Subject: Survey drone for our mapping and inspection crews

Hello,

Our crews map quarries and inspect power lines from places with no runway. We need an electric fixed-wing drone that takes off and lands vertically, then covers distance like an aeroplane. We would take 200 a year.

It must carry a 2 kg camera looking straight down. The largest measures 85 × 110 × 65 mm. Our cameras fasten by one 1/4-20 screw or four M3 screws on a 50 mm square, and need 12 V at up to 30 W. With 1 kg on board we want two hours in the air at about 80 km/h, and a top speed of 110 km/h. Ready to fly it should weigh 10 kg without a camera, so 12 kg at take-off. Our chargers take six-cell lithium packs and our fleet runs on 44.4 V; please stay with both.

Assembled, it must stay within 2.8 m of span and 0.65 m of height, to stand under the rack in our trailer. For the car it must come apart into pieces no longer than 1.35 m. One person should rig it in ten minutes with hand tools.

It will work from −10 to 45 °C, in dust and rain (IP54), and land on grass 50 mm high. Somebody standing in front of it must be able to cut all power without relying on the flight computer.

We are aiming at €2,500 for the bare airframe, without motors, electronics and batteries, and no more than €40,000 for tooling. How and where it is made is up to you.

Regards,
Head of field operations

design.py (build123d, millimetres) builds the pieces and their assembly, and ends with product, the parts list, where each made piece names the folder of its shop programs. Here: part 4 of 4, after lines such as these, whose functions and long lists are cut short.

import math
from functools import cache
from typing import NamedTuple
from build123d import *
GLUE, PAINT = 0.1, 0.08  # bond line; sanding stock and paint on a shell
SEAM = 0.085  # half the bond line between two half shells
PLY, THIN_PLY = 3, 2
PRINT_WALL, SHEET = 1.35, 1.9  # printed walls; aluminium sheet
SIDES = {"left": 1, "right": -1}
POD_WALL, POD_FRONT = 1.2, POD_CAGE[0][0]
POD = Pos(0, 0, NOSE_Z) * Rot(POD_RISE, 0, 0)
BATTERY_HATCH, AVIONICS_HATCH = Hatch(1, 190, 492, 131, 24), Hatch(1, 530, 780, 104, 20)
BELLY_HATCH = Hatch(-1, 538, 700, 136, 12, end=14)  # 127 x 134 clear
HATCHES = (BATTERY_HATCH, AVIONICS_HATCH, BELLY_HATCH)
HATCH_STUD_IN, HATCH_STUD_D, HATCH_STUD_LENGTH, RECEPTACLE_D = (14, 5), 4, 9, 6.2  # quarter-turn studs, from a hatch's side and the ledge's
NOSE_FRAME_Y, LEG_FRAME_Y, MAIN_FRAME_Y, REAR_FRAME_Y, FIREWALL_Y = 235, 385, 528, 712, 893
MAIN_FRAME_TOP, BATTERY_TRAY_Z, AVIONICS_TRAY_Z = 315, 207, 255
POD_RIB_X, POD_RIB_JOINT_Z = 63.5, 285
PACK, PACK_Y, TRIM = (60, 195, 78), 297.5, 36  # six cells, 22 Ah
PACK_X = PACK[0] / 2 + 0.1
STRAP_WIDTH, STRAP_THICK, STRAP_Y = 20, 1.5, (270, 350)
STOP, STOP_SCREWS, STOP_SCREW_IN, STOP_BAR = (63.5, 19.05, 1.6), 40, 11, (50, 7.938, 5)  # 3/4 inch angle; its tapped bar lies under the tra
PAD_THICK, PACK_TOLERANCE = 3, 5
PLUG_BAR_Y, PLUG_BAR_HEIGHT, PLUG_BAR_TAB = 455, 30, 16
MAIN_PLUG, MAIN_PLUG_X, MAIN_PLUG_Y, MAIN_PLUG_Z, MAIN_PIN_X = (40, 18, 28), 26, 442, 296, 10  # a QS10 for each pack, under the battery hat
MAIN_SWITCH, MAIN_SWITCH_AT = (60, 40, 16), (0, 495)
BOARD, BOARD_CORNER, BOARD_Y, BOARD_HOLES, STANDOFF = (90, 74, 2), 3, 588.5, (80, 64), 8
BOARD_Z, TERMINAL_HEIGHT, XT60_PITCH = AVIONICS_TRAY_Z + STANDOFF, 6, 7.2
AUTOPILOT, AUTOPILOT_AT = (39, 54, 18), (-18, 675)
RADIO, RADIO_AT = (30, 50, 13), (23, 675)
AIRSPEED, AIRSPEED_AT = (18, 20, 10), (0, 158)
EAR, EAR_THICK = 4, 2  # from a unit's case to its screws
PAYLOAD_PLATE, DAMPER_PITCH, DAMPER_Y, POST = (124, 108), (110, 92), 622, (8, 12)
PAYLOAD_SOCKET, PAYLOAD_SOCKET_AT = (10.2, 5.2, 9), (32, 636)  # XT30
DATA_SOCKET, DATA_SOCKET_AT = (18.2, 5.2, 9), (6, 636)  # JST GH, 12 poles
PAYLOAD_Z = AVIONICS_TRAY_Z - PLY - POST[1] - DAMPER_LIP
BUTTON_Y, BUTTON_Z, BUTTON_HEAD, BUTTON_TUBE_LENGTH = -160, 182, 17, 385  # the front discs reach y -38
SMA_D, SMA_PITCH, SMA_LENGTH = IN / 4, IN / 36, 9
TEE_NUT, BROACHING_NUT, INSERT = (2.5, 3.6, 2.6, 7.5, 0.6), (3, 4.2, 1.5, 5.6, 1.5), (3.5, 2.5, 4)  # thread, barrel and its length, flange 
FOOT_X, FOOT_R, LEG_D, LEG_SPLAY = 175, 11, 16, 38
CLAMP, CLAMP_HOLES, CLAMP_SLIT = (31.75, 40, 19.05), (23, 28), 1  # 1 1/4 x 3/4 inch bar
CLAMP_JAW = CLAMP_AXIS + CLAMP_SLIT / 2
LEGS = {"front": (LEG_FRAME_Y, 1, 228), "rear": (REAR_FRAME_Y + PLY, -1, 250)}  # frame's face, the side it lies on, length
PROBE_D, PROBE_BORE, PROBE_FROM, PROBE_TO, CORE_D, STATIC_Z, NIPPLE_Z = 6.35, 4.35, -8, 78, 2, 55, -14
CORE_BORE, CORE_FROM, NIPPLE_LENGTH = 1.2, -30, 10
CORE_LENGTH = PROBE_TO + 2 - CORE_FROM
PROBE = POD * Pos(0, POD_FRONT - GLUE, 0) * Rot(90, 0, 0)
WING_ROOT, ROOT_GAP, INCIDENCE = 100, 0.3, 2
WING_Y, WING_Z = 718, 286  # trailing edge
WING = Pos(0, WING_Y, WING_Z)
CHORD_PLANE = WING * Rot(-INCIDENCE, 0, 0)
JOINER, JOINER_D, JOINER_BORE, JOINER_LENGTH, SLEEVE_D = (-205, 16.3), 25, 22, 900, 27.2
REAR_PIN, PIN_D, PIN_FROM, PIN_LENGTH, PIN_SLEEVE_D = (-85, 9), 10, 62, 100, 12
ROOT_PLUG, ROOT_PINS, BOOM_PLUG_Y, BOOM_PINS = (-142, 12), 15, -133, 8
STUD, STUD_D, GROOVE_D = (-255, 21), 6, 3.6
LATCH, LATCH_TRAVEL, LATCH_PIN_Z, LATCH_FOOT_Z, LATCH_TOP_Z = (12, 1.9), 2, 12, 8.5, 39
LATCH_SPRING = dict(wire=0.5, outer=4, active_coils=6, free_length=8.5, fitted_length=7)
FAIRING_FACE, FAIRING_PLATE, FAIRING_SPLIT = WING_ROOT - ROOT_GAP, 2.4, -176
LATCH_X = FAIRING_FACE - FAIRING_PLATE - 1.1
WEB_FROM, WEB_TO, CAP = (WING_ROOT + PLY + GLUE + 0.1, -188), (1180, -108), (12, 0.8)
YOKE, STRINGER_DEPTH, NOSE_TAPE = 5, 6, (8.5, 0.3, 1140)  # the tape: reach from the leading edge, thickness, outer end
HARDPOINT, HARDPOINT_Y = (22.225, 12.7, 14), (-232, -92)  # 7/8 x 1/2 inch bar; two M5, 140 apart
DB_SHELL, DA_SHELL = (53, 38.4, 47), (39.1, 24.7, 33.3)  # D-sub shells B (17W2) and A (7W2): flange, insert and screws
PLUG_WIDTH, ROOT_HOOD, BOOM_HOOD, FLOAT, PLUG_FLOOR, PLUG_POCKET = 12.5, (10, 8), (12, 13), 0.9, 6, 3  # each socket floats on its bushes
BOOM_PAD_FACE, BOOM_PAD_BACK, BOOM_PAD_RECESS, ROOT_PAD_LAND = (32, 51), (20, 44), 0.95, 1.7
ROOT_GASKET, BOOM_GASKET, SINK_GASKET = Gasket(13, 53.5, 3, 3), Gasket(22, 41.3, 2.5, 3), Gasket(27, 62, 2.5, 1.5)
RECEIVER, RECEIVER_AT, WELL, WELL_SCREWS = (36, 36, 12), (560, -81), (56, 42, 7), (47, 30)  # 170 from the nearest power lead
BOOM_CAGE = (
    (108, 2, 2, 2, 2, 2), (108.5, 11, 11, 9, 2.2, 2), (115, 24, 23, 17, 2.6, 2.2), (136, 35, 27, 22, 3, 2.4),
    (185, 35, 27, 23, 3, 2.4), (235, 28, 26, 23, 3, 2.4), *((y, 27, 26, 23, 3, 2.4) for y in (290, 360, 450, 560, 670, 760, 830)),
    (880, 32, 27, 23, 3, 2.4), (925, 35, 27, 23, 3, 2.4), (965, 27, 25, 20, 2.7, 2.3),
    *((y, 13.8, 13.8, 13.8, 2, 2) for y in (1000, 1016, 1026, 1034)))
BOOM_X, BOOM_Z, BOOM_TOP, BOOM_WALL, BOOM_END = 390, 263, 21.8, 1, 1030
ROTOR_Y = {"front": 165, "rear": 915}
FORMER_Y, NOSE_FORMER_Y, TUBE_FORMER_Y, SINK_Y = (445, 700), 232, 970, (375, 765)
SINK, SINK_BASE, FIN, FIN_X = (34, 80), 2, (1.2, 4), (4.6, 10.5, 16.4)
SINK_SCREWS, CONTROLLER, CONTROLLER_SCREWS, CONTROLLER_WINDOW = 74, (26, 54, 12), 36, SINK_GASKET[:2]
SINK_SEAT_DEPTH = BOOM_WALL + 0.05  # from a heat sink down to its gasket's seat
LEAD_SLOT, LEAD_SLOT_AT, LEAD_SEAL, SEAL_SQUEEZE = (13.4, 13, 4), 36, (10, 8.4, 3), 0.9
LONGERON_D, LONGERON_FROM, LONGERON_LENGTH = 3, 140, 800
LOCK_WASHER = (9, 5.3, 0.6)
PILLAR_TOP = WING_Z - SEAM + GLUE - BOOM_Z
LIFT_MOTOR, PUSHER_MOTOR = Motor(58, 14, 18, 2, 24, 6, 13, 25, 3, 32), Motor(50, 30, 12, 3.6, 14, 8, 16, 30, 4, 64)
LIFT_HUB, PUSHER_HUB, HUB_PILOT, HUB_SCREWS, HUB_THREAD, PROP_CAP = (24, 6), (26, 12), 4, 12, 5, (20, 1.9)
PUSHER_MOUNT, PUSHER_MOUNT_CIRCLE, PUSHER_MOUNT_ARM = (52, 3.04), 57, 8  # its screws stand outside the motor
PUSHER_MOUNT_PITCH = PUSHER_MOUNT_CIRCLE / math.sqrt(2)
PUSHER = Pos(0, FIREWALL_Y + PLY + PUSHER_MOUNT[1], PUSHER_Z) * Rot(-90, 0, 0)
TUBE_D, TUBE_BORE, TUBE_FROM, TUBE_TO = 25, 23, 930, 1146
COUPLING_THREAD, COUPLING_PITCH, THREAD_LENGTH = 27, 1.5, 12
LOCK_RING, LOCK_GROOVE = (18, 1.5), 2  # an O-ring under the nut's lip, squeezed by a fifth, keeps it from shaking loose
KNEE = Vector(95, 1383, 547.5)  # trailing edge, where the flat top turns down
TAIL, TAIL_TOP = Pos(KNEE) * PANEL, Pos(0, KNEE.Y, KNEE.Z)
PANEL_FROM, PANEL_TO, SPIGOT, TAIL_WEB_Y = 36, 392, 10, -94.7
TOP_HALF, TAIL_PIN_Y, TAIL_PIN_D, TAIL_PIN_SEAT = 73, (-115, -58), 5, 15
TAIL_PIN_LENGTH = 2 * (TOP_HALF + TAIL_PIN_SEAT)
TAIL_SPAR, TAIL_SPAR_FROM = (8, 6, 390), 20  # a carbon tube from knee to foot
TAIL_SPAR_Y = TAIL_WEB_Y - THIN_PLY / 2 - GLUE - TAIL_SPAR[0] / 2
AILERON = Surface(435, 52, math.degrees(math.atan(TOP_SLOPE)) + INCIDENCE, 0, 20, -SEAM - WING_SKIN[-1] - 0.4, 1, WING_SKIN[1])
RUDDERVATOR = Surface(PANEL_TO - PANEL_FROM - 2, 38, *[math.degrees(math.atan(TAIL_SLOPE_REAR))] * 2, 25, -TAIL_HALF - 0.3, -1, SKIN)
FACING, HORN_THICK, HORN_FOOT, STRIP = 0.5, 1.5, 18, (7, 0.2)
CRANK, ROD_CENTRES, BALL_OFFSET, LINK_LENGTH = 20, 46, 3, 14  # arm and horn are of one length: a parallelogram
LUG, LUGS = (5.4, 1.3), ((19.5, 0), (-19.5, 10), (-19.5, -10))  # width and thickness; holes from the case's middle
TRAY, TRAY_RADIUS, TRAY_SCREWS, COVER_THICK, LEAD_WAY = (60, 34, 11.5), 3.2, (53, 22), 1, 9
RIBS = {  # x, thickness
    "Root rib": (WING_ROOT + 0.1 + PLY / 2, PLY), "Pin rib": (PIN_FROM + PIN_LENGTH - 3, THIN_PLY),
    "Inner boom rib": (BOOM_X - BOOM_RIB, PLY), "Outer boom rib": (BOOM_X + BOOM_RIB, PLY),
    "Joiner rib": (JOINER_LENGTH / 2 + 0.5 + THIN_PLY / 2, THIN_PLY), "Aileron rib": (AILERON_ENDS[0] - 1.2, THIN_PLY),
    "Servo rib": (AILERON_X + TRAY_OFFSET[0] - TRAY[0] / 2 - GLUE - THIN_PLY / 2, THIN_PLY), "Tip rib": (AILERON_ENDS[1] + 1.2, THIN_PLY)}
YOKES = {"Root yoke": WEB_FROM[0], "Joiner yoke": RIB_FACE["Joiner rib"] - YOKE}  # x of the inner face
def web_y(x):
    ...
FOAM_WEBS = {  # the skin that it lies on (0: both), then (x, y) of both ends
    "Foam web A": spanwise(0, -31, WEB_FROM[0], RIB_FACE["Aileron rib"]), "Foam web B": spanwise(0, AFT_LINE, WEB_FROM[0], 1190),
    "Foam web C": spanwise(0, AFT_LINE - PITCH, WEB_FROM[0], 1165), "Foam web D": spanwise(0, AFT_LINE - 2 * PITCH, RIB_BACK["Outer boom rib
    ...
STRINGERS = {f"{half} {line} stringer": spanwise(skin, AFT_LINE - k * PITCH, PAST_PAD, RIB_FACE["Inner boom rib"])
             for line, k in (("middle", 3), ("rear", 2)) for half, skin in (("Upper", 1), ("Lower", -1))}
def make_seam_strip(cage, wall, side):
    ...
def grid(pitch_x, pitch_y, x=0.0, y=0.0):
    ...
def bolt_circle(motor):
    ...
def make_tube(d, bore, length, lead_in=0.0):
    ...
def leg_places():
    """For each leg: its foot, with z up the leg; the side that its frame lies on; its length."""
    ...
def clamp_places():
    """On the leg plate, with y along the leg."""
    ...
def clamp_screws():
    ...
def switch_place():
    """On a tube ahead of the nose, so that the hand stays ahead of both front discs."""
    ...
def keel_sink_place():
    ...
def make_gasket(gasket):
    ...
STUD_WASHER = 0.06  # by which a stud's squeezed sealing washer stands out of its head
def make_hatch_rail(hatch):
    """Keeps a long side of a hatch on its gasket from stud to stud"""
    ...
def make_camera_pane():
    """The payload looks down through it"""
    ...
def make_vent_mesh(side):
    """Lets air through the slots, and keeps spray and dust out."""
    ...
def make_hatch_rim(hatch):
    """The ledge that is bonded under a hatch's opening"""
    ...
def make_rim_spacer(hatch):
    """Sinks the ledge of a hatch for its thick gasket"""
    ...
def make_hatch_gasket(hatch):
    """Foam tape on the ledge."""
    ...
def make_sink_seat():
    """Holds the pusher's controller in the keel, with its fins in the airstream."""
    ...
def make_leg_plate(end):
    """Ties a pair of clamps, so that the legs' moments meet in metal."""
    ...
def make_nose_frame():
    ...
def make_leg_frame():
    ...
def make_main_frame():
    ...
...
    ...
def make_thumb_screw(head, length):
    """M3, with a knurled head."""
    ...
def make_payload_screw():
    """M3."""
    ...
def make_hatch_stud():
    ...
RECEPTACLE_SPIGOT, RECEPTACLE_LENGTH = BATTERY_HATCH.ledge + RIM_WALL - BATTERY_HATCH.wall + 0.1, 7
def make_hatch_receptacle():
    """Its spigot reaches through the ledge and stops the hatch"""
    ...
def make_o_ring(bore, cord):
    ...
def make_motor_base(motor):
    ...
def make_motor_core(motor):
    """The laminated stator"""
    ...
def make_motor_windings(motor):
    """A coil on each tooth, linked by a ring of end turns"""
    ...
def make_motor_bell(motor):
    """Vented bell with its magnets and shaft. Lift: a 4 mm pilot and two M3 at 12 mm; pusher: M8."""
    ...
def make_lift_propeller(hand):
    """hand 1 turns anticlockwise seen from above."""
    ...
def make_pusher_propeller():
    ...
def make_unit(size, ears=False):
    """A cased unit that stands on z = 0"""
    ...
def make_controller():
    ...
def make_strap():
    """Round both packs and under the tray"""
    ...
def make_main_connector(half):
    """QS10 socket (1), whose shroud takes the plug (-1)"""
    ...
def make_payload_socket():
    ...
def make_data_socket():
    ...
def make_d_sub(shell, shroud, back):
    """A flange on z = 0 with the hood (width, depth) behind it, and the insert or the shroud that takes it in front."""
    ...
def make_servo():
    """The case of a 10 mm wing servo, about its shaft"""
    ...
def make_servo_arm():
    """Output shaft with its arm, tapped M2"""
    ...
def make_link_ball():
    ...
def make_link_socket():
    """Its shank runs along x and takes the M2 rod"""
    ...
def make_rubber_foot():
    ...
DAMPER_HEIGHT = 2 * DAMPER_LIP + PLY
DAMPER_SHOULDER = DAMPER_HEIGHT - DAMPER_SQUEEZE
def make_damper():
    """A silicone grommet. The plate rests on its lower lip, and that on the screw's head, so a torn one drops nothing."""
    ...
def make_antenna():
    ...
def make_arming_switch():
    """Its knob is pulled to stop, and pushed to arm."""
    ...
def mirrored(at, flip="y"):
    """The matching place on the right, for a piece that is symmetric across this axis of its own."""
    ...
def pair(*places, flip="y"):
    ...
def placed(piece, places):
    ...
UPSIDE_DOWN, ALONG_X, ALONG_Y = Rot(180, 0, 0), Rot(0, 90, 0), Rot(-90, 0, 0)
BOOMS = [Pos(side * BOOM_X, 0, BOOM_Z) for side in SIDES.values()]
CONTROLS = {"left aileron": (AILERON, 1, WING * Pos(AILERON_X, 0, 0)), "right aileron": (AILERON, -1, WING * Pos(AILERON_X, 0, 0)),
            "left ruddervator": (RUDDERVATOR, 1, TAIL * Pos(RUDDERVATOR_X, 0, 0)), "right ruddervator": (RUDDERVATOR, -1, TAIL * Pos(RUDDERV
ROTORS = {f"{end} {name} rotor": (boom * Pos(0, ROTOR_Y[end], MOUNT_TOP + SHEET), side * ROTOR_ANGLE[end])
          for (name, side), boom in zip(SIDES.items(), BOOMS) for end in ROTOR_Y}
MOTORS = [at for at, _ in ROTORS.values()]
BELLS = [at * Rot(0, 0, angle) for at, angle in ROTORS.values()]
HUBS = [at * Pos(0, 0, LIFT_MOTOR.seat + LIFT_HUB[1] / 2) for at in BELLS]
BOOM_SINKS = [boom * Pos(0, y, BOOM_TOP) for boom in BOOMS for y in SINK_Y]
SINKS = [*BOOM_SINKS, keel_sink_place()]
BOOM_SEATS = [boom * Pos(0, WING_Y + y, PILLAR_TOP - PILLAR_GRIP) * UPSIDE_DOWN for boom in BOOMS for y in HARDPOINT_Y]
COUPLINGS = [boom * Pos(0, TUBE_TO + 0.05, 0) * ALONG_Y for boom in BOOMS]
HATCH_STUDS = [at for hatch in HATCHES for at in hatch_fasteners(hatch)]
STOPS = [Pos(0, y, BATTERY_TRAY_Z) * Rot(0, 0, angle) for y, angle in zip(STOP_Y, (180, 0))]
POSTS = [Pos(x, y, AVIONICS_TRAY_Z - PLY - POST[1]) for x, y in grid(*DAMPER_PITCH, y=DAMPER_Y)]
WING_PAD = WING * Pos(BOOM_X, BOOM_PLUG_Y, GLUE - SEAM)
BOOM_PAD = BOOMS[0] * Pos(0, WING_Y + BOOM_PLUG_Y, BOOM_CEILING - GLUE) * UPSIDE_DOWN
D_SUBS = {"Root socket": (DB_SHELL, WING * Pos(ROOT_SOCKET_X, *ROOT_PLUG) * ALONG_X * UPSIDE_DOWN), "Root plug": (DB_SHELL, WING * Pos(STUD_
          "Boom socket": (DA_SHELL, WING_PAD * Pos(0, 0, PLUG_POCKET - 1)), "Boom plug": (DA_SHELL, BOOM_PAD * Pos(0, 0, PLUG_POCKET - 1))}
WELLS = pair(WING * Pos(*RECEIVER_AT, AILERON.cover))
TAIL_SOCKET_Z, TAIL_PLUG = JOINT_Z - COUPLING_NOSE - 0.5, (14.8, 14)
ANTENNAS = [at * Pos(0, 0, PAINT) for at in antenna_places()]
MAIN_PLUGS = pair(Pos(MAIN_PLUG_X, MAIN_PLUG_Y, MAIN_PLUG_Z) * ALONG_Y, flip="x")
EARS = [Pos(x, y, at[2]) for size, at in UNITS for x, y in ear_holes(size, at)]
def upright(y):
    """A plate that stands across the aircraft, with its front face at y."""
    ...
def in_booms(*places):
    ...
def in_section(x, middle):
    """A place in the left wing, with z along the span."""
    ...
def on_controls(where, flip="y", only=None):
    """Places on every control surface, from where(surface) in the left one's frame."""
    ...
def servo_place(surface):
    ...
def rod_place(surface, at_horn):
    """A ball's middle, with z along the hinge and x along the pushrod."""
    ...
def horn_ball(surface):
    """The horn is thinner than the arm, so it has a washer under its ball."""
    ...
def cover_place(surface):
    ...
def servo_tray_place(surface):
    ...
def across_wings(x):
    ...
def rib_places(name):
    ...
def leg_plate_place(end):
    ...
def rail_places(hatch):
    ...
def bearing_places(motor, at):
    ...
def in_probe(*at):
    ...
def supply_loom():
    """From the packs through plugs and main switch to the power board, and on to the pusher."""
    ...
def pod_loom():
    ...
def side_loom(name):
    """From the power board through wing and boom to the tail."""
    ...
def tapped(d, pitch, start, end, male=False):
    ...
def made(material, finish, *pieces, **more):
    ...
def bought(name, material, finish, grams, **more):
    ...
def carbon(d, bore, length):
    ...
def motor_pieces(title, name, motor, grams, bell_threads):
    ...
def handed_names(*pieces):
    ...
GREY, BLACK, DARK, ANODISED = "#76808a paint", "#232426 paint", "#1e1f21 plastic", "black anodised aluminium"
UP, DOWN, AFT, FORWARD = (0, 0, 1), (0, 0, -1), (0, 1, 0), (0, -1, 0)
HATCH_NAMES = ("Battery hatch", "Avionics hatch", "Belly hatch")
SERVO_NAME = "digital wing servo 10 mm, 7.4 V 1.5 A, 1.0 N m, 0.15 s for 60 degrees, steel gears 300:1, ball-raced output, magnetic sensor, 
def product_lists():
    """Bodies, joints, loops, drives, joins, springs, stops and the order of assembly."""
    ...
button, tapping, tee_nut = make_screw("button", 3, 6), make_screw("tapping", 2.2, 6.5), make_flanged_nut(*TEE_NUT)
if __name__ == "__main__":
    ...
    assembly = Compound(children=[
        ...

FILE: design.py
        POD * make_camera_pane(),  # Camera pane-1
        POD * make_vent_mesh(-1),  # Inlet mesh-1

        POD * make_vent_mesh(1),  # Outlet mesh-1
        POD * make_hatch_rim(BATTERY_HATCH),  # Battery hatch rim-1
        POD * make_hatch_rim(AVIONICS_HATCH),  # Avionics hatch rim-1
        POD * make_hatch_rim(BELLY_HATCH),  # Belly hatch rim-1
        POD * make_hatch_gasket(BATTERY_HATCH),  # Battery hatch gasket-1
        POD * make_hatch_gasket(AVIONICS_HATCH),  # Avionics hatch gasket-1
        POD * make_hatch_gasket(BELLY_HATCH),  # Belly hatch gasket-1
        POD * make_rim_spacer(BATTERY_HATCH),  # Battery hatch spacer-1
        POD * make_rim_spacer(AVIONICS_HATCH),  # Avionics hatch spacer-1
        POD * make_rim_spacer(BELLY_HATCH),  # Belly hatch spacer-1
        *placed(make_hatch_rail(BATTERY_HATCH), rail_places(BATTERY_HATCH)),  # Battery hatch rail
        *placed(make_hatch_rail(AVIONICS_HATCH), rail_places(AVIONICS_HATCH)),  # Avionics hatch rail
        *placed(make_hatch_rail(BELLY_HATCH), rail_places(BELLY_HATCH)),  # Belly hatch rail
        *placed(make_hatch_receptacle(), [at * Pos(0, 0, -BATTERY_HATCH.wall - 0.08) for at in HATCH_STUDS]),  # Hatch receptacle
        *placed(make_hatch_stud(), [at * Pos(0, 0, PAINT + STUD_WASHER) for at in HATCH_STUDS]),  # Hatch stud
        upright(NOSE_FRAME_Y) * make_nose_frame(),  # Nose frame-1
        upright(LEG_FRAME_Y) * make_leg_frame(),  # Leg frame-1
        upright(MAIN_FRAME_Y) * make_main_frame(),  # Main frame-1
        upright(REAR_FRAME_Y) * make_rear_frame(),  # Rear frame-1
        upright(FIREWALL_Y) * make_firewall(),  # Firewall-1
        *placed(make_pod_rib(), [Pos(side * POD_RIB_X, 0, 0) * Plane.YZ.location for side in SIDES.values()]),  # Pod rib
        Pos(0, 0, MAIN_PLUG_Z) * upright(PLUG_BAR_Y) * make_plug_bar(),  # Plug bar-1
        Pos(0, 0, BATTERY_TRAY_Z - PLY / 2) * make_battery_tray(),  # Battery tray-1
        *placed(make_battery_stop(), STOPS),  # Battery stop
        *placed(make_stop_pad(), [at * Pos(0, -PAD_THICK / 2, STOP[1] / 2) * Rot(90, 0, 0) for at in STOPS]),  # Stop pad
        *placed(make_stop_bar(), [at * Pos(0, 0, -PLY - STOP_BAR[2]) for at in STOPS]),  # Stop bar
        *placed(make_thumb_screw(12, 10), [at * hole for at in STOPS for hole, _, _ in stop_holes(STOP[2], 3)]),  # Stop screw
        Pos(0, 0, AVIONICS_TRAY_Z - PLY / 2) * make_avionics_tray(),  # Avionics tray-1
        *placed(make_unit(PACK), pair(Pos(PACK_X, PACK_Y, BATTERY_TRAY_Z))),  # Battery
        *placed(make_strap(), [Pos(0, y, BATTERY_TRAY_Z) for y in STRAP_Y]),  # Battery strap
        *placed(make_main_connector(1), MAIN_PLUGS),  # Main socket
        *placed(make_main_connector(-1), MAIN_PLUGS),  # Main plug
        Pos(0, BOARD_Y, BOARD_Z) * make_power_board(),  # Power board-1
        *placed(make_nut(3, 5.5, STANDOFF), [Pos(x, y, AVIONICS_TRAY_Z) for x, y in grid(*BOARD_HOLES, y=BOARD_Y)]),  # Standoff
        *placed(button, [Pos(x, y, AVIONICS_TRAY_Z - PLY) * UPSIDE_DOWN for x, y in grid(*BOARD_HOLES, y=BOARD_Y)]),  # Board screw
        *placed(button, [Pos(x, y, BOARD_Z + BOARD[2]) for x, y in grid(*BOARD_HOLES, y=BOARD_Y)]),  # Board screw
        Pos(*AUTOPILOT_AT, AVIONICS_TRAY_Z + PAD_THICK / 2) * make_autopilot_pad(),  # Autopilot pad-1
        Pos(*AUTOPILOT_AT, AVIONICS_TRAY_Z + PAD_THICK) * make_unit(AUTOPILOT),  # Autopilot-1
        Pos(*RADIO_AT, AVIONICS_TRAY_Z) * make_unit(RADIO, True),  # Radio-1
        Pos(*AIRSPEED_AT, BATTERY_TRAY_Z) * make_unit(AIRSPEED, True),  # Airspeed sensor-1
        Pos(*MAIN_SWITCH_AT, BATTERY_TRAY_Z) * make_unit(MAIN_SWITCH, True),  # Main switch-1
        *placed(make_screw("cap", 2.5, 8), [at * Pos(0, 0, EAR_THICK) for at in EARS]),  # Unit screw
        *placed(tee_nut, [at * Pos(0, 0, -PLY) * UPSIDE_DOWN for at in EARS]),  # Unit nut
        *placed(make_antenna(), ANTENNAS),  # Antenna
        *placed(make_nut(SMA_D, 8, 1.8), [at * Pos(0, 0, -POD_WALL - 0.2) * UPSIDE_DOWN for at in ANTENNAS]),  # Antenna nut
        switch_place() * make_arming_switch(),  # Arming switch-1
        switch_place() * make_button_bush(),  # Button bush-1
        switch_place() * Pos(0, 0, -BUTTON_HEAD - GLUE / 2 - BUTTON_TUBE_LENGTH) * make_tube(LEG_D, LEG_D - 2, BUTTON_TUBE_LENGTH),  # Button tube-1
        *placed(make_tube(POST[0], 3, POST[1]), POSTS),  # Payload post
        *placed(make_screw("button", 3, 8), [at * Pos(0, 0, POST[1] + PLY) for at in POSTS]),  # Damper screw
        *placed(make_damper(), [at * Pos(0, 0, -DAMPER_HEIGHT) for at in POSTS]),  # Damper
        *placed(make_payload_screw(), [at * Pos(0, 0, -DAMPER_SHOULDER) * UPSIDE_DOWN for at in POSTS]),  # Payload screw
        Pos(0, DAMPER_Y, PAYLOAD_Z - PLY / 2) * make_payload_plate(),  # Payload plate-1
        Pos(*PAYLOAD_SOCKET_AT, AVIONICS_TRAY_Z) * make_payload_socket(),  # Payload socket-1
        Pos(*DATA_SOCKET_AT, AVIONICS_TRAY_Z) * make_data_socket(),  # Data socket-1
        leg_plate_place("front") * make_leg_plate("front"),  # Front leg plate-1
        leg_plate_place("rear") * make_leg_plate("rear"),  # Rear leg plate-1
        *placed(make_tube(LEG_D, LEG_D - 2, LEGS["front"][2]), [foot for foot, _, _ in leg_places()[:2]]),  # Front leg
        *placed(make_tube(LEG_D, LEG_D - 2, LEGS["rear"][2]), [foot for foot, _, _ in leg_places()[2:]]),  # Rear leg
        *placed(make_rubber_foot(), [foot for foot, _, _ in leg_places()]),  # Rubber foot
        *placed(make_leg_clamp(), clamp_places()),  # Leg clamp
        *placed(make_screw("cap", 3, 20), clamp_screws()),  # Clamp screw
        PROBE * make_nose_cap(),  # Nose cap-1
        PROBE * Pos(0, 0, PROBE_FROM) * make_probe_tube(),  # Probe tube-1
        PROBE * Pos(0, 0, PROBE_TO) * make_probe_tip(),  # Probe tip-1
        PROBE * Pos(0, 0, CORE_FROM) * make_tube(CORE_D, CORE_BORE, CORE_LENGTH),  # Probe core-1
        PROBE * Pos(CHAMBER_D / 2, 0, NIPPLE_Z) * ALONG_X * make_tube(CORE_D, CORE_BORE, NIPPLE_LENGTH),  # Static nipple-1
        PUSHER * make_motor_base(PUSHER_MOTOR),  # Pusher motor base-1
        PUSHER * make_motor_core(PUSHER_MOTOR),  # Pusher motor core-1
        PUSHER * make_motor_windings(PUSHER_MOTOR),  # Pusher motor windings-1
        *placed(make_tube(PUSHER_MOTOR.bearing, PUSHER_MOTOR.shaft, 5), bearing_places(PUSHER_MOTOR, PUSHER)),  # Pusher motor bearing
        PUSHER * make_motor_bell(PUSHER_MOTOR),  # Pusher motor bell-1
        PUSHER * Pos(0, 0, -PUSHER_MOUNT[1] / 2) * make_pusher_mount(),  # Pusher mount-1
        *placed(make_screw("cap", 4, 8), [PUSHER * Pos(x, y, -PUSHER_MOUNT[1]) * UPSIDE_DOWN for x, y in bolt_circle(PUSHER_MOTOR)]),  # Pusher screw
        *placed(make_screw("cap", 3, 8), [PUSHER * Pos(x, y) for x, y in grid(PUSHER_MOUNT_PITCH, PUSHER_MOUNT_PITCH)]),  # Pusher mount screw
        *placed(make_flanged_nut(*BROACHING_NUT),
                [PUSHER * Pos(x, y, -PUSHER_MOUNT[1] - PLY) * UPSIDE_DOWN for x, y in grid(PUSHER_MOUNT_PITCH, PUSHER_MOUNT_PITCH)]),  # Firewall nut
        PUSHER * Pos(0, 0, PUSHER_MOTOR.seat + PUSHER_HUB[1] / 2) * UPSIDE_DOWN * make_pusher_propeller(),  # Pusher propeller-1
        PUSHER * Pos(0, 0, PUSHER_MOTOR.seat + PUSHER_HUB[1]) * make_tube(16, 8.4, 1.6),  # Pusher washer-1
        PUSHER * Pos(0, 0, PUSHER_MOTOR.seat + PUSHER_HUB[1] + 1.6) * make_nut(8, 13, 6.8, 2.4),  # Pusher nut-1
        in_section(GLUE - FAIRING_FACE, JOINER) * make_tube(SLEEVE_D, JOINER_D + 0.1, 2 * (FAIRING_FACE - GLUE)),  # Pod sleeve-1
        in_section(GLUE - FAIRING_FACE, REAR_PIN) * make_tube(PIN_SLEEVE_D, PIN_D + 0.1, 2 * (FAIRING_FACE - GLUE)),  # Pin sleeve-1
        in_section(-JOINER_LENGTH / 2, JOINER) * make_tube(JOINER_D, JOINER_BORE, JOINER_LENGTH, 0.8),  # Wing joiner-1
        WING * make_root_fairing("front", 1),  # Left front fairing-1
        WING * make_root_fairing("front", -1),  # Right front fairing-1
        WING * make_root_fairing("rear", 1),  # Left rear fairing-1
        WING * make_root_fairing("rear", -1),  # Right rear fairing-1
        *placed(make_latch_plate(), pair(WING * Pos(LATCH_X, STUD[0], 0) * Plane.YZ.location, flip="z")),  # Latch plate
        *placed(make_tube(LATCH_SPRING["outer"], LATCH_SPRING["outer"] - 2 * LATCH_SPRING["wire"], LATCH_SPRING["fitted_length"]),
                pair(WING * Pos(LATCH_X, STUD[0], LATCH_FOOT_Z - LATCH_SPRING["fitted_length"]))),  # Latch spring
        *placed(make_tube(2, 0, 6), pair(in_section(FAIRING_FACE - 6.2, (STUD[0], LATCH_PIN_Z)))),  # Latch pin
        *placed(make_d_sub(DB_SHELL, False, ROOT_HOOD), pair(D_SUBS["Root socket"][1])),  # Root socket
        CHORD_PLANE * make_wing_skin(1, 1),  # Left upper skin-1
        CHORD_PLANE * make_wing_skin(1, -1),  # Right upper skin-1
        CHORD_PLANE * make_wing_skin(-1, 1),  # Left lower skin-1
        CHORD_PLANE * make_wing_skin(-1, -1),  # Right lower skin-1
        CHORD_PLANE * make_nose_tape(1),  # Left nose tape-1
        CHORD_PLANE * make_nose_tape(-1),  # Right nose tape-1
        WING * make_upper_cap(1),  # Left upper spar cap-1
        WING * make_upper_cap(-1),  # Right upper spar cap-1
        *placed(make_lower_cap(), pair(WEB * Pos(0, 0, GLUE - SEAM + CAP[1] / 2))),  # Lower spar cap
        *placed(make_main_web(), pair(WEB * Rot(90, 0, 0), flip="z")),  # Main web
        *placed(make_rear_spar(), pair(WING * Pos(0, rear_web_y(AILERON), 0) * Rot(90, 0, 0), flip="z")),  # Rear spar
        *placed(make_stiffener("Foam web A"), stiffener_places("Foam web A")),  # Foam web A
        *placed(make_stiffener("Foam web B"), stiffener_places("Foam web B")),  # Foam web B
        *placed(make_stiffener("Foam web C"), stiffener_places("Foam web C")),  # Foam web C
        *placed(make_stiffener("Foam web D"), stiffener_places("Foam web D")),  # Foam web D
        *placed(make_stiffener("Foam web E"), stiffener_places("Foam web E")),  # Foam web E
        *placed(make_stiffener("Foam web F"), stiffener_places("Foam web F")),  # Foam web F
        *placed(make_stiffener("Foam web G"), stiffener_places("Foam web G")),  # Foam web G
        *placed(make_stiffener("Foam web H"), stiffener_places("Foam web H")),  # Foam web H
        *placed(make_stiffener("Foam web I"), stiffener_places("Foam web I")),  # Foam web I
        *placed(make_stiffener("Foam web J"), stiffener_places("Foam web J")),  # Foam web J
        *placed(make_stiffener("Foam web K"), stiffener_places("Foam web K")),  # Foam web K
        *placed(make_stiffener("Foam web L"), stiffener_places("Foam web L")),  # Foam web L
        *placed(make_stiffener("Foam web M"), stiffener_places("Foam web M")),  # Foam web M
        *placed(make_stiffener("Foam web N"), stiffener_places("Foam web N")),  # Foam web N
        *placed(make_stiffener("Foam web O"), stiffener_places("Foam web O")),  # Foam web O
        *placed(make_stiffener("Upper sleeve strip"), stiffener_places("Upper sleeve strip")),  # Upper sleeve strip
        *placed(make_stiffener("Lower sleeve strip"), stiffener_places("Lower sleeve strip")),  # Lower sleeve strip
        *placed(make_stiffener("Upper middle stringer"), stiffener_places("Upper middle stringer")),  # Upper middle stringer
        *placed(make_stiffener("Lower middle stringer"), stiffener_places("Lower middle stringer")),  # Lower middle stringer
        *placed(make_stiffener("Upper rear stringer"), stiffener_places("Upper rear stringer")),  # Upper rear stringer
        *placed(make_stiffener("Lower rear stringer"), stiffener_places("Lower rear stringer")),  # Lower rear stringer
        *placed(make_yoke("Root yoke"), across_wings(YOKES["Root yoke"] + YOKE / 2)),  # Root yoke
        *placed(make_yoke("Joiner yoke"), across_wings(YOKES["Joiner yoke"] + YOKE / 2)),  # Joiner yoke
        *placed(make_rib("Root rib"), rib_places("Root rib")),  # Root rib
        *placed(make_rib("Pin rib"), rib_places("Pin rib")),  # Pin rib
        *placed(make_rib("Inner boom rib"), rib_places("Inner boom rib")),  # Inner boom rib
        *placed(make_rib("Outer boom rib"), rib_places("Outer boom rib")),  # Outer boom rib
        *placed(make_rib("Joiner rib"), rib_places("Joiner rib")),  # Joiner rib
        *placed(make_rib("Aileron rib"), rib_places("Aileron rib")),  # Aileron rib
        *placed(make_rib("Servo rib"), rib_places("Servo rib")),  # Servo rib
        *placed(make_rib("Tip rib"), rib_places("Tip rib")),  # Tip rib
        *placed(make_tube(SLEEVE_D, JOINER_D + 0.1, JOINER_LENGTH / 2 - WING_ROOT + 0.3), pair(in_section(WING_ROOT + GLUE, JOINER))),  # Wing sleeve
        *placed(make_tube(PIN_D, 0, PIN_LENGTH, 1), pair(in_section(PIN_FROM, REAR_PIN))),  # Rear pin
        *placed(make_wing_stud(), pair(in_section(STUD_X, STUD) * UPSIDE_DOWN)),  # Wing stud
        *placed(make_root_plug_pad(), pair(in_section(STUD_X, ROOT_PLUG))),  # Root plug pad
        *placed(make_gasket(ROOT_GASKET), pair(in_section(STUD_X - ROOT_PAD_LAND - ROOT_GASKET.thick / 2, ROOT_PLUG))),  # Root gasket
        *placed(make_d_sub(DB_SHELL, True, ROOT_HOOD), pair(D_SUBS["Root plug"][1])),  # Root plug
        *placed(make_receiver_well(), WELLS),  # Receiver well
        *placed(make_receiver_cover(), [at * Pos(0, 0, -COVER_THICK / 2) for at in WELLS]),  # Receiver cover
        *placed(make_unit(RECEIVER), WELLS),  # Receiver
        *placed(tapping, [at * Pos(x, y, -COVER_THICK) * UPSIDE_DOWN for at in WELLS for x, y in grid(*WELL_SCREWS)]),  # Receiver screw
        *placed(make_hardpoint(), pair(*[WING * Pos(BOOM_X, y, GLUE - SEAM) for y in HARDPOINT_Y])),  # Hardpoint
        *placed(make_plug_pad(), pair(WING_PAD)),  # Plug pad
        *placed(make_boom_plug_pad(), pair(BOOM_PAD)),  # Boom plug pad
        *placed(make_gasket(BOOM_GASKET), pair(BOOM_PAD * Pos(0, 0, BOOM_PAD_RECESS - BOOM_GASKET.thick / 2))),  # Boom gasket
        *placed(make_d_sub(DA_SHELL, False, BOOM_HOOD), pair(D_SUBS["Boom socket"][1])),  # Boom socket
        *placed(make_d_sub(DA_SHELL, True, BOOM_HOOD), pair(D_SUBS["Boom plug"][1])),  # Boom plug
        *placed(tapping, [at * Pos(0, way * shell[2] / 2) * UPSIDE_DOWN for shell, place in D_SUBS.values() for at in pair(place) for way in (1, -1)]),  # Plug screw
        *placed(make_boom_shell(1), BOOMS),  # Boom top
        *placed(make_boom_shell(-1), BOOMS),  # Boom bottom
        *placed(make_seam_strip(BOOM_CAGE, BOOM_WALL, 1), BOOMS),  # Left boom seam strip
        *placed(make_seam_strip(BOOM_CAGE, BOOM_WALL, -1), BOOMS),  # Right boom seam strip
        *placed(make_former(FORMER_Y[0]), in_booms(*map(upright, FORMER_Y))),  # Boom former
        *placed(make_former(NOSE_FORMER_Y), in_booms(upright(NOSE_FORMER_Y))),  # Nose former
        *placed(make_former(TUBE_FORMER_Y), in_booms(upright(TUBE_FORMER_Y))),  # Tube former
        *placed(make_tube(LONGERON_D, 0, LONGERON_LENGTH), in_booms(*[Pos(x, LONGERON_FROM, z) * ALONG_Y for x, z in longerons(1) + longerons(-1)])),  # Longeron
        *placed(make_access_plug(ROTOR_Y["front"]), BOOMS),  # Front access plug
        *placed(make_access_plug(ROTOR_Y["rear"]), BOOMS),  # Rear access plug
        *placed(make_lead_seal(), in_booms(*[Pos(0, y + way * LEAD_SLOT_AT, BOOM_TOP - BOOM_WALL / 2) for y, way in zip(ROTOR_Y.values(), (1, -1))])),  # Lead seal
        *placed(make_boom_pillar(), in_booms(*[Pos(0, WING_Y + y, PILLAR_TOP) for y in HARDPOINT_Y])),  # Boom pillar
        *placed(make_pillar_former(), in_booms(*map(upright, PILLAR_FORMER_Y))),  # Pillar former
        *placed(make_tube(*LOCK_WASHER), BOOM_SEATS),  # Boom washer
        *placed(make_screw("cap", 5, 30), [at * Pos(0, 0, LOCK_WASHER[2]) for at in BOOM_SEATS]),  # Boom screw
        *placed(make_sink_frame(), in_booms(*[Pos(0, y, BOOM_TOP - SINK_SEAT_DEPTH - PLY / 2) for y in SINK_Y])),  # Sink frame
        *placed(make_heat_sink(), SINKS),  # Heat sink
        *placed(make_gasket(SINK_GASKET), [at * Pos(0, 0, SINK_GASKET.thick / 2 - SINK_SEAT_DEPTH) for at in SINKS]),  # Sink gasket
        *placed(make_controller(), SINKS),  # Motor controller
        *placed(make_screw("cap", 2.5, 6), [at * Pos(0, way * CONTROLLER_SCREWS / 2, SINK_BASE) for at in SINKS for way in (1, -1)]),  # Controller screw
        *placed(make_screw("cap", 2.5, 8), [at * Pos(0, way * SINK_SCREWS / 2, SINK_BASE) for at in SINKS for way in (1, -1)]),  # Sink screw
        *placed(tee_nut, [at * Pos(0, way * SINK_SCREWS / 2, -SINK_SEAT_DEPTH - PLY) * UPSIDE_DOWN for at in BOOM_SINKS for way in (1, -1)]),  # Sink nut
        keel_sink_place() * make_sink_seat(),  # Sink seat-1
        *placed(make_insert(), [keel_sink_place() * Pos(0, way * SINK_SCREWS / 2) for way in (1, -1)]),  # Sink insert
        *placed(make_motor_mount("front"), in_booms(Pos(0, ROTOR_Y["front"]))),  # Front motor mount
        *placed(make_motor_mount("rear"), in_booms(Pos(0, ROTOR_Y["rear"]))),  # Rear motor mount
        *placed(make_motor_spacer(), [at * Pos(0, 0, -SHEET / 2) for at in MOTORS]),  # Motor spacer
        *placed(make_motor_base(LIFT_MOTOR), MOTORS),  # Lift motor base
        *placed(make_motor_core(LIFT_MOTOR), MOTORS),  # Lift motor core
        *placed(make_motor_windings(LIFT_MOTOR), MOTORS),  # Lift motor windings
        *placed(make_tube(LIFT_MOTOR.bearing, LIFT_MOTOR.shaft, 5), [place for at in MOTORS for place in bearing_places(LIFT_MOTOR, at)]),  # Lift motor bearing
        *placed(make_motor_bell(LIFT_MOTOR), BELLS),  # Lift motor bell
        *placed(make_screw("cap", 3, 8), [at * Pos(x, y, -2 * SHEET) * UPSIDE_DOWN for at in MOTORS for x, y in bolt_circle(LIFT_MOTOR)]),  # Motor screw
        *placed(make_lift_propeller(-1), [HUBS[0], HUBS[3]]),  # Clockwise propeller
        *placed(make_lift_propeller(1), [HUBS[1], HUBS[2]]),  # Anticlockwise propeller
        *placed(make_propeller_cap(), [at * Pos(0, 0, (LIFT_HUB[1] + PROP_CAP[1]) / 2) for at in HUBS]),  # Propeller cap
        *placed(make_screw("button", 3, 12), [at * Pos(way * HUB_SCREWS / 2, 0, LIFT_HUB[1] / 2 + PROP_CAP[1]) for at in HUBS for way in (1, -1)]),  # Propeller screw
        *placed(make_tube(TUBE_D, TUBE_BORE, TUBE_TO - TUBE_FROM), in_booms(Pos(0, TUBE_FROM, 0) * ALONG_Y)),  # Tail tube
        *placed(make_coupling_sleeve(), COUPLINGS),  # Coupling sleeve
        *placed(make_coupling_spigot(), COUPLINGS),  # Coupling spigot
        *placed(make_coupling_nut(), COUPLINGS),  # Coupling nut
        *placed(make_o_ring(*LOCK_RING), [at * Pos(0, 0, LOCK_Z) for at in COUPLINGS]),  # Lock ring

        *placed(make_tube(TAIL_PLUG[0], 0, TAIL_PLUG[1]), [at * Pos(0, 0, TAIL_SOCKET_Z - TAIL_PLUG[1]) for at in COUPLINGS]),  # Tail socket
        *placed(make_tube(TAIL_PLUG[0], 0, TAIL_PLUG[1] + 1), [at * Pos(0, 0, TAIL_SOCKET_Z) for at in COUPLINGS]),  # Tail plug
        Pos(KNEE) * make_tail_foot(1),  # Left tail foot-1
        mirrored(Pos(KNEE), "x") * make_tail_foot(-1),  # Right tail foot-1
        Pos(KNEE) * make_tail_knee(1),  # Left tail knee-1
        mirrored(Pos(KNEE), "x") * make_tail_knee(-1),  # Right tail knee-1
        TAIL * make_tail_skin(1, 1),  # Left outer tail skin-1
        mirrored(TAIL, "x") * make_tail_skin(1, -1),  # Right outer tail skin-1
        TAIL * make_tail_skin(-1, 1),  # Left inner tail skin-1
        mirrored(TAIL, "x") * make_tail_skin(-1, -1),  # Right inner tail skin-1
        *placed(make_tail_web(), pair(TAIL * Pos(0, TAIL_WEB_Y, 0) * Rot(90, 0, 0), flip="z")),  # Tail web
        *placed(make_tube(*TAIL_SPAR), pair(TAIL * Pos(TAIL_SPAR_FROM, TAIL_SPAR_Y, 0) * ALONG_X)),  # Tail spar
        *placed(make_tail_top_skin(), pair(*[TAIL_TOP * Pos((TOP_HALF + GLUE) / 2, 0, 0) * Rot(0, angle, 0) for angle in (0, 180)], flip="x")),  # Tail top skin
        *placed(make_tail_top_rib(), pair(*[TAIL_TOP * Pos(x, 0, 0) * Plane.YZ.location for x in (TOP_HALF - THIN_PLY / 2, (GLUE + THIN_PLY) / 2)], flip="z")),  # Tail top rib
        *placed(make_tube(TAIL_PIN_D, 3, TAIL_PIN_LENGTH), [TAIL_TOP * Pos(-TAIL_PIN_LENGTH / 2, y, 0) * ALONG_X for y in TAIL_PIN_Y]),  # Tail pin
        *placed(make_rear_web(AILERON), on_controls(lambda s: [Pos(0, rear_web_y(s), 0) * Rot(90, 0, 0)], "x", AILERON)),  # Aileron web
        *placed(make_hinge_strip(AILERON), on_controls(lambda s: [Location()], "x", AILERON)),  # Aileron hinge strip
        *placed(make_facing(AILERON, 1), on_controls(lambda s: [facing_place(s, 1)], "x", AILERON)),  # Aileron top facing
        *placed(make_facing(AILERON, -1), on_controls(lambda s: [facing_place(s, -1)], "x", AILERON)),  # Aileron bottom facing
        *placed(make_core(AILERON), on_controls(lambda s: [Pos(way * (s.length - core_length(s)) / 2, 0, 0) for way in (1, -1)], "x", AILERON)),  # Aileron core
        *placed(make_horn(AILERON), on_controls(lambda s: [Plane.YZ.location], "z", AILERON)),  # Aileron horn
        *placed(make_rear_web(RUDDERVATOR), on_controls(lambda s: [Pos(0, rear_web_y(s), 0) * Rot(90, 0, 0)], "x", RUDDERVATOR)),  # Ruddervator web
        *placed(make_hinge_strip(RUDDERVATOR), on_controls(lambda s: [Location()], "x", RUDDERVATOR)),  # Ruddervator hinge strip
        *placed(make_facing(RUDDERVATOR, 1), on_controls(lambda s: [facing_place(s, 1)], "x", RUDDERVATOR)),  # Ruddervator top facing
        *placed(make_facing(RUDDERVATOR, -1), on_controls(lambda s: [facing_place(s, -1)], "x", RUDDERVATOR)),  # Ruddervator bottom facing
        *placed(make_core(RUDDERVATOR), on_controls(lambda s: [Pos(way * (s.length - core_length(s)) / 2, 0, 0) for way in (1, -1)], "x", RUDDERVATOR)),  # Ruddervator core
        *placed(make_horn(RUDDERVATOR), on_controls(lambda s: [Plane.YZ.location], "z", RUDDERVATOR)),  # Ruddervator horn
        *placed(make_servo_tray(), on_controls(lambda s: [servo_tray_place(s)])),  # Servo tray
        *placed(make_servo(), on_controls(lambda s: [servo_place(s)], "z")),  # Servo
        *placed(make_servo_arm(), on_controls(lambda s: [Pos(shaft_of(s)) * Rot(0, 0, 90 - 90 * s.way)])),  # Servo arm
        *placed(tapping, on_controls(lambda s: [servo_tray_place(s) * Pos(x, y, LUG_SEAT - LUG[1]) * UPSIDE_DOWN for x, y in LUGS])),  # Servo screw
        *placed(make_servo_cover(), on_controls(lambda s: [cover_place(s)], "z")),  # Servo cover
        *placed(tapping, on_controls(lambda s: [tray_place(s) * Pos(x, y, -COVER_THICK) * UPSIDE_DOWN for x, y in grid(*TRAY_SCREWS)])),  # Cover screw
        *placed(make_link_ball(), on_controls(lambda s: [rod_place(s, end) for end in (False, True)])),  # Link ball
        *placed(make_link_socket(), on_controls(lambda s: [rod_place(s, end) for end in (False, True)])),  # Link socket
        *placed(make_tube(2, 0, 30), on_controls(lambda s: [rod_place(s, False) * Pos(ROD_CENTRES / 2 - 15, 0, 0) * ALONG_X])),  # Pushrod
        *placed(make_nut(2, 4, 1.6), on_controls(lambda s: [rod_place(s, end) * Pos(LINK_LENGTH, 0, 0) * ALONG_X for end in (False, True)])),  # Pushrod nut
        *placed(make_screw("cap", 2, 6), on_controls(lambda s: [rod_place(s, False) * Pos(0, 0, BALL_OFFSET - 1)])),  # Arm screw
        *placed(make_screw("cap", 2, 8), on_controls(lambda s: [rod_place(s, True) * Pos(0, 0, BALL_OFFSET - 1)])),  # Horn screw
        *placed(make_tube(5, 2.2, 0.3), on_controls(lambda s: [horn_ball(s) * Pos(0, 0, -0.3)])),  # Horn washer
        *placed(make_nut(2, 4, 1.6), on_controls(lambda s: [horn_ball(s) * Pos(0, 0, -0.3 - HORN_THICK) * UPSIDE_DOWN])),  # Horn nut
    ])

    product = {
        "name": "VF12E electric compound-wing VTOL drone",
        "yearly": 200,
        "pieces": {
            **made("ASA", GREY, "Lower shell", "Upper shell", *HATCH_NAMES, "Boom top", "Boom bottom", "Tail top skin", "Servo cover", "Receiver cover",
                   *handed_names("upper skin", "lower skin", "outer tail skin", "inner tail skin", "front fairing", "rear fairing", "tail knee", "tail foot"),
                   *[f"{surface} {face} facing" for surface in ("Aileron", "Ruddervator") for face in ("top", "bottom")]),
            **made("ASA", GREY, "Sink seat"),
            **made("ASA", DARK, "Servo tray", "Receiver well", "Plug pad", "Root plug pad", "Boom plug pad", *[f"{name} {part}" for part in ("rim", "spacer") for name in HATCH_NAMES]),
            **made("plywood", "plywood", "Nose frame", "Leg frame", "Main frame", "Rear frame", "Pod rib", "Plug bar", "Battery tray", "Avionics tray", "Payload plate",
                   *[f"{name} rail" for name in HATCH_NAMES], *RIBS, *STRINGERS, *YOKES, "Main web", "Rear spar", "Aileron web", "Ruddervator web", "Tail web",
                   "Tail top rib", "Boom former", "Pillar former", "Nose former", "Tube former", "Sink frame"),
            **made("phenolic laminate", DARK, "Firewall", "Aileron horn", "Ruddervator horn"),
            **made("foam", "white plastic", "Aileron core", "Ruddervator core", *FOAM_WEBS),  # rigid PET core foam, 80 kg/m3, which laser and hot wire may cut; no PVC
            **made("foam", DARK, "Autopilot pad", "Stop pad", "Lead seal", "Root gasket", "Boom gasket", "Sink gasket"),  # closed-cell EPDM
            **made("PC", "clear", "Camera pane"),
            **made("aluminium 5052-H32", "aluminium", "Front motor mount", "Rear motor mount", "Front leg plate", "Rear leg plate"),
            **made("aluminium 5052-H32", ANODISED, "Motor spacer", "Pusher mount"),
            **made("aluminium 6063-T6", "aluminium", "Battery stop"),
            **made("aluminium 6061-T6", "aluminium", "Boom pillar", "Probe tube", "Probe tip"),
            **made("aluminium 6061-T6", "aluminium", "Stop bar",
                   threads=[tapped(3, 0.5, hole.position, hole.position - (0, 0, STOP_BAR[2])) for hole, _, _ in stop_holes(STOP_BAR[2], 3)]),
            **made("aluminium 6061-T6", "aluminium", "Leg clamp", threads=[tapped(3, 0.5, (x, y, CLAMP_JAW), (x, y, CLAMP[2])) for x, y in grid(*CLAMP_HOLES)]),
            **made("aluminium 6061-T6", "aluminium", "Hardpoint", threads=[tapped(5, 0.8, (0, 0, 0), (0, 0, HARDPOINT[2]))]),
            **made("aluminium 6061-T6", GREY, "Nose cap"),
            **made("aluminium 6061-T6", ANODISED, "Propeller cap"),
            **made("aluminium 6061-T6", ANODISED, "Button bush", threads=[tapped(12, 0.75, (0, 0, 0), (0, 0, -10))]),
            **made("aluminium 6063-T6", "grey anodised aluminium", "Heat sink"),
            **made("aluminium 7075-T6", ANODISED, "Coupling spigot"),
            **made("aluminium 7075-T6", ANODISED, "Coupling sleeve", threads=[tapped(COUPLING_THREAD, COUPLING_PITCH, (0, 0, 0), (0, 0, JOINT_Z), male=True)]),
            **made("aluminium 7075-T6", ANODISED, "Coupling nut", threads=[tapped(COUPLING_THREAD, COUPLING_PITCH, (0, 0, NUT_FROM), (0, 0, LIP_Z - 4))]),
            **made("brass C260", "brass", "Probe core", "Static nipple"),
            **made("stainless steel 304", "stainless steel", "Wing stud", "Latch plate", "Latch spring"),
            **made("FR4", "green plastic", "Power board"),
            "Wing joiner": carbon(JOINER_D, JOINER_BORE, JOINER_LENGTH),
            "Pod sleeve": carbon(SLEEVE_D, JOINER_D + 0.1, 199),
            "Wing sleeve": carbon(SLEEVE_D, JOINER_D + 0.1, 350),
            "Pin sleeve": carbon(PIN_SLEEVE_D, PIN_D + 0.1, 199),
            "Rear pin": carbon(PIN_D, 0, PIN_LENGTH),
            "Tail pin": carbon(TAIL_PIN_D, 3, TAIL_PIN_LENGTH),
            "Tail spar": carbon(*TAIL_SPAR),
            "Longeron": carbon(LONGERON_D, 0, LONGERON_LENGTH),
            "Tail tube": carbon(TUBE_D, TUBE_BORE, TUBE_TO - TUBE_FROM),
            **{f"{end.title()} leg": carbon(LEG_D, LEG_D - 2, length) for end, (_, _, length) in LEGS.items()},
            **{name: bought("pultruded carbon fibre strip 12 x 0.8, 1080 long", "carbon fibre", DARK, 16) for name in (*handed_names("upper spar cap"), "Lower spar cap")},
            **{f"{name} hinge strip": bought("aramid hinge tape 16 x 0.2", "fabric", GREY, 2, flexible=True) for name in ("Aileron", "Ruddervator")},
            **{f"{name} gasket": bought(f"self-adhesive EPDM foam tape 3.5 x {hatch.gasket}", "foam", "black rubber", round(hatch.gasket / 2, 1))
               for name, hatch in zip(HATCH_NAMES, HATCHES)},
            **{name: bought("ASA strip 12 x 0.5, off the roll", "ASA", DARK, 5.4, flexible=True) for name in handed_names("pod seam strip", "boom seam strip")},
            **{name: bought("woven glass tape 15 x 0.3, wetted with epoxy", "fabric", "white plastic", 7, flexible=True) for name in handed_names("nose tape")},
            **{f"{end} mesh": bought("water-repellent polyester vent mesh 38 x 38", "fabric", DARK, 0.2, flexible=True) for end in ("Inlet", "Outlet")},
            **{f"{end.title()} access plug": bought("EPDM blind grommet for a 32 mm hole", "rubber EPDM", "black rubber", 3) for end in ROTOR_Y},
            **motor_pieces("Lift", "brushless outrunner motor 58 mm, 14 mm stack, 210 rpm/V, 44.4 V 31 A 1400 W (19 A lasting), varnished, shielded bearings", LIFT_MOTOR, (25, 65, 47, 3, 67),
                           [tapped(3, 0.5, (way * HUB_SCREWS / 2, 0, LIFT_MOTOR.seat), (way * HUB_SCREWS / 2, 0, LIFT_MOTOR.seat - HUB_THREAD)) for way in (1, -1)]),
            **motor_pieces("Pusher", "brushless outrunner motor 50 mm, 210 rpm/V, 44.4 V 27 A 1200 W, varnished, shielded bearings", PUSHER_MOTOR, (30, 95, 65, 4, 102),
                           [tapped(8, 1.25, (0, 0, PUSHER_MOTOR.seat + 10), (0, 0, PUSHER_MOTOR.seat + 26), male=True)]),
            "Clockwise propeller": bought("carbon propeller 16 x 8 CW", "carbon fibre", DARK, 34),
            "Anticlockwise propeller": bought("carbon propeller 16 x 8 CCW", "carbon fibre", DARK, 34),
            "Pusher propeller": bought("carbon pusher propeller 14 x 12", "carbon fibre", DARK, 32),
            "Motor controller": bought("brushless motor controller 12S 60 A, potted, plug-in leads", "aluminium", "#1f3f7a plastic", 36,
                                       threads=[tapped(2.5, 0.45, (0, way * CONTROLLER_SCREWS / 2, 0), (0, way * CONTROLLER_SCREWS / 2, -6)) for way in (1, -1)]),
            "Servo": bought(SERVO_NAME, "aluminium", "#8a1f1c paint", 25),
            "Servo arm": bought(SERVO_NAME, "aluminium", BLACK, 2, threads=[tapped(2, 0.4, (-1, 0, -CRANK), (1, 0, -CRANK))]),
            "Link ball": bought("ball link M2, 4.8 mm ball", "brass", "brass", 0.3),
            "Link socket": bought("ball link M2, 4.8 mm ball", "PA6", DARK, 0.2, threads=[tapped(2, 0.4, (LINK_LENGTH, 0, 0), (LINK_LENGTH - 8, 0, 0))]),
            "Pushrod": bought("stainless threaded rod M2 x 30", "stainless steel 304", "stainless steel", 0.6, threads=[tapped(2, 0.4, (0, 0, 0), (0, 0, 30), male=True)]),
            "Battery": bought("semi-solid lithium battery pack 6S 22.2 V 22 Ah, with 175 A fuse, protection board and thermistor", "aluminium", "#2a4f8f plastic", 1950),
            "Battery strap": bought("hook-and-loop strap 20 x 550, with buckle", "fabric", DARK, 11, flexible=True),
            "Main socket": bought("QS10 socket, 180 A", "PA6", "black plastic", 22),
            "Main plug": bought("QS10-S anti-spark plug, 180 A", "PA6", "black plastic", 24),
            "Main switch": bought("solid-state battery switch 60 V 200 A, with soft start, current and voltage sensor and a lead for its button", "aluminium", BLACK, 70),
            "Payload socket": bought("XT30 socket, 12 V 15 A", "PA6", "yellow plastic", 1),
            "Data socket": bought("JST GH locking socket, 12 poles: Ethernet, serial, trigger, exposure mark", "PA6", "white plastic", 1),
            "Root socket": bought("D-sub 17W2 float-mount socket, 2 x 70 A, removable crimp contacts", "PBT-GF30", DARK, 12),
            "Root plug": bought("D-sub 17W2 blind-mate plug, 2 x 70 A, removable crimp contacts", "PBT-GF30", DARK, 12),
            "Boom socket": bought("D-sub 7W2 float-mount socket, 2 x 70 A, removable crimp contacts, with side hood", "PBT-GF30", DARK, 10),
            "Boom plug": bought("D-sub 7W2 blind-mate plug, 2 x 70 A, removable crimp contacts, with straight splitter hood", "PBT-GF30", DARK, 12),
            "Tail socket": bought("round socket insert, 3 concentric poles, 5 A", "PBT-GF30", DARK, 3),  # it mates at any angle
            "Tail plug": bought("round plug insert, 3 concentric poles, 5 A", "PBT-GF30", DARK, 3),
            "Autopilot": bought("autopilot 5 V 3 W, two supply inputs, two inertial sensors, barometer, 14 outputs, camera port", "aluminium", "#d9701e paint", 40),
            "Radio": bought("data and control link radio 12 V 4 W, 30 km, with serial and Ethernet ports", "aluminium", "aluminium", 32),
            "Receiver": bought("RTK satellite receiver with compass and patch antenna, 5 V 1 W", "ABS", "white plastic", 26),
            "Airspeed sensor": bought("differential pressure airspeed sensor 5 V", "ABS", DARK, 5),
            "Antenna": bought("flexible stub antenna 900 MHz, needs no ground plane, with sealed SMA bulkhead base", "brass", DARK, 6, threads=[tapped(SMA_D, SMA_PITCH, (0, 0, 0), (0, 0, -SMA_LENGTH), male=True)]),
            "Antenna nut": bought("SMA bulkhead nut 1/4-36", "brass", "brass", 0.4, threads=[tapped(SMA_D, SMA_PITCH, (0, 0, 0), (0, 0, 1.8))]),
            "Arming switch": bought("sealed latching push-pull switch 12 mm, pull to stop, 60 V 1 A, with 20 mm knob", "aluminium", "#b3201c paint", 12,
                                    threads=[tapped(12, 0.75, (0, 0, 0), (0, 0, -10), male=True)]),  # bedded in sealant
            "Button tube": carbon(LEG_D, LEG_D - 2, BUTTON_TUBE_LENGTH),
            "Damper": bought("silicone damping grommet 12 x 10, for a 3 mm plate", "silicone", "#3a6fb0 plastic", 0.9),
            "Payload post": bought("round spacer M3, 8 x 12", "aluminium", "aluminium", 1.4, threads=[tapped(3, 0.5, (0, 0, 0), (0, 0, POST[1]))]),
            "Payload screw": bought("hex socket shoulder screw M3 x 5, shoulder 5 x 9.6, head 12", "stainless steel 304", "stainless steel", 4,
                                    threads=[tapped(3, 0.5, (0, 0, -DAMPER_SHOULDER), (0, 0, -DAMPER_SHOULDER - 5), male=True)]),
            "Stop screw": bought("flat knurled thumb screw DIN 653 M3 x 10", "stainless steel 304", "stainless steel", 3, threads=[tapped(3, 0.5, (0, 0, 0), (0, 0, -10), male=True)]),
            "Hatch stud": bought("captive quarter-turn stud 4 x 9, with sealing washer", "stainless steel 304", "stainless steel", 1.2,
                                 threads=[tapped(HATCH_STUD_D, 0.7, (0, 0, 0), (0, 0, -HATCH_STUD_LENGTH), male=True)]),
            "Hatch receptacle": bought("sprung quarter-turn receptacle for a 4 mm stud", "stainless steel 304", "stainless steel", 1.2,
                                       threads=[tapped(HATCH_STUD_D, 0.7, (0, 0, 0), (0, 0, -RECEPTACLE_LENGTH))]),
            **{f"{name} nut": bought("pronged tee nut M2.5", "steel", "zinc steel", 0.4, threads=[tapped(2.5, 0.45, (0, 0, TEE_NUT[4]), (0, 0, -TEE_NUT[2]))])
               for name in ("Unit", "Sink")},
            "Firewall nut": bought("broaching nut M3", "stainless steel 304", "stainless steel", 0.4, threads=[tapped(3, 0.5, (0, 0, BROACHING_NUT[4]), (0, 0, -BROACHING_NUT[2]))]),
            "Standoff": bought("hexagon spacer M3 x 8", "aluminium", "aluminium", 0.4, threads=[tapped(3, 0.5, (0, 0, 0), (0, 0, STANDOFF))]),
            "Rubber foot": bought("ball foot for 16 mm tube", "rubber", "black rubber", 6),
            "Lock ring": {"bought": "ORING 18x1.5"},
            "Boom washer": bought("serrated lock washer M5, 9 x 5.3 x 0.6", "spring steel", "zinc steel", 0.2),
            "Latch pin": {"bought": "ISO2338 2x6"},
            "Board screw": {"bought": "ISO7380 M3x6"},
            "Damper screw": {"bought": "ISO7380 M3x8"},
            **{f"{name} screw": {"bought": "ISO4762 M2.5x8"} for name in ("Unit", "Sink")},
            "Sink insert": {"bought": "INSERT M2.5x4"},
            **{f"{name} screw": {"bought": "TAPPING 2.2x6.5"} for name in ("Cover", "Servo", "Receiver", "Plug")},
            "Clamp screw": {"bought": "ISO4762 M3x20"},
            "Pusher screw": {"bought": "ISO4762 M4x8"},
            "Pusher washer": {"bought": "ISO7089 M8"},
            "Pusher nut": {"bought": "ISO7040 M8"},
            "Boom screw": {"bought": "ISO4762 M5x30"},
            "Controller screw": {"bought": "ISO4762 M2.5x6"},
            **{f"{name} screw": {"bought": "ISO4762 M3x8"} for name in ("Motor", "Pusher mount")},
            "Propeller screw": {"bought": "ISO7380 M3x12", "finish": "blackened steel"},
            "Arm screw": {"bought": "ISO4762 M2x6"},
            "Horn screw": {"bought": "ISO4762 M2x8"},
            "Horn washer": {"bought": "ISO7089 M2"},
            **{name: {"bought": "ISO4032 M2"} for name in ("Horn nut", "Pushrod nut")},
        },
        **product_lists(),
        # Rails:
        #   44.4 V (50.4 full), 50 A in hover, 151 A with all five motors at peak: two 6S 22 Ah packs with 175 A fuses, 8 AWG and a 180 A plug each,
        #   set in series behind the sockets; the 200 A main switch, which measures the current; two 10 AWG a pole to the power board's terminals
        #     each side, 31 A a lift motor at peak: 12 AWG through root and boom plugs, 14 AWG to two 60 A controllers, three phase leads to each motor
        #     pusher, 27 A at peak: XT60, 14 AWG to its 60 A controller in the keel, three phase leads through the firewall
        #   Four regulators on the power board, each behind a fuse of its own:
        #     7.4 V 5 A (6 A for moments): four servos, 22 AWG through root plugs, boom plugs and tail couplings; from it a 5 V reserve for the autopilot
        #     5 V 3 A: autopilot, and through it the airspeed sensor and, by the root plugs, a receiver in each wing
        #     12 V 1 A: radio (two antennas)
        #     12 V, fused again at 3 A: the payload's socket
        # Signals: nine autopilot outputs to five controllers and four servos. The controllers sense back EMF and brake electrically.
        # The payload's data socket: trigger, exposure mark and a serial line to the autopilot;
        #   Ethernet to the radio, for commands and pictures
        # Stop: the arming switch ahead of the nose is wired to the main switch, and cuts all power without the autopilot.
        # The radio's motor stop takes the signal from all five controllers; either pack's plug breaks the supply.
        "cables": supply_loom() + pod_loom() + side_loom("left") + side_loom("right"),
        "balances": True,
        "tools": [{"on": "Payload plate-1", "at": [0, DAMPER_Y, PAYLOAD_Z - 40], "payload_kg": 2}],
        "carries": [{"on": ["Payload plate-1"], "newtons": 20}],
        "spec": {"grams": 10000, "size": [2500, None, 555], "volts": 44.4, "ip": 54,
                 "loads": [{"on": "Payload plate-1", "newtons": 80},  # the payload at 4 g
                           {"on": "Front motor mount-1", "newtons": 56, "way": UP},  # a lift rotor's peak thrust
                           {"on": "Main web-1", "newtons": 230, "way": UP, "at": [580, WING_Y + web_y(580), WING_Z + 15]}],  # a wing's lift at 4 g and 13 kg
                 "flows": [{"of": "air", "bar": 0.006, "in": in_probe(*mouth), "out": in_probe(*outlet), "bore": 1}  # ram and static pressure at 110 km/h
                           for mouth, outlet in (((0, 0, PROBE_TO + 9), (0, 0, CORE_FROM + 1)),
                                                 ((PROBE_D / 2 - 0.5, 0, STATIC_Z), (CHAMBER_D / 2 + NIPPLE_LENGTH - 1, 0, NIPPLE_Z)))]},
        "show": [
            {"move": {name: way * 20 for name, way in zip(CONTROLS, (1, -1, 1, 1))}, "seconds": 0.7},
            {"move": {name: way * 20 for name, way in zip(CONTROLS, (-1, 1, -1, -1))}, "seconds": 0.8},
            {"move": {**dict.fromkeys(CONTROLS, 0), **{name: way * 1080 for name, way in zip(ROTORS, (-1, 1, 1, -1))}}, "seconds": 1.5, "steady": True},
            {"move": {"pusher": -1080, **{name: way * 2160 for name, way in zip(ROTORS, (-1, 1, 1, -1))}}, "seconds": 1.5, "steady": True},
            {"move": {"pusher": -1800, **{name: way * 15 for name, way in zip(CONTROLS, (1, -1, 1, -1))}}, "seconds": 0.8, "steady": True},
            {"move": {"pusher": -2520, **dict.fromkeys(CONTROLS, 0)}, "seconds": 0.8, "steady": True},
        ],
    }
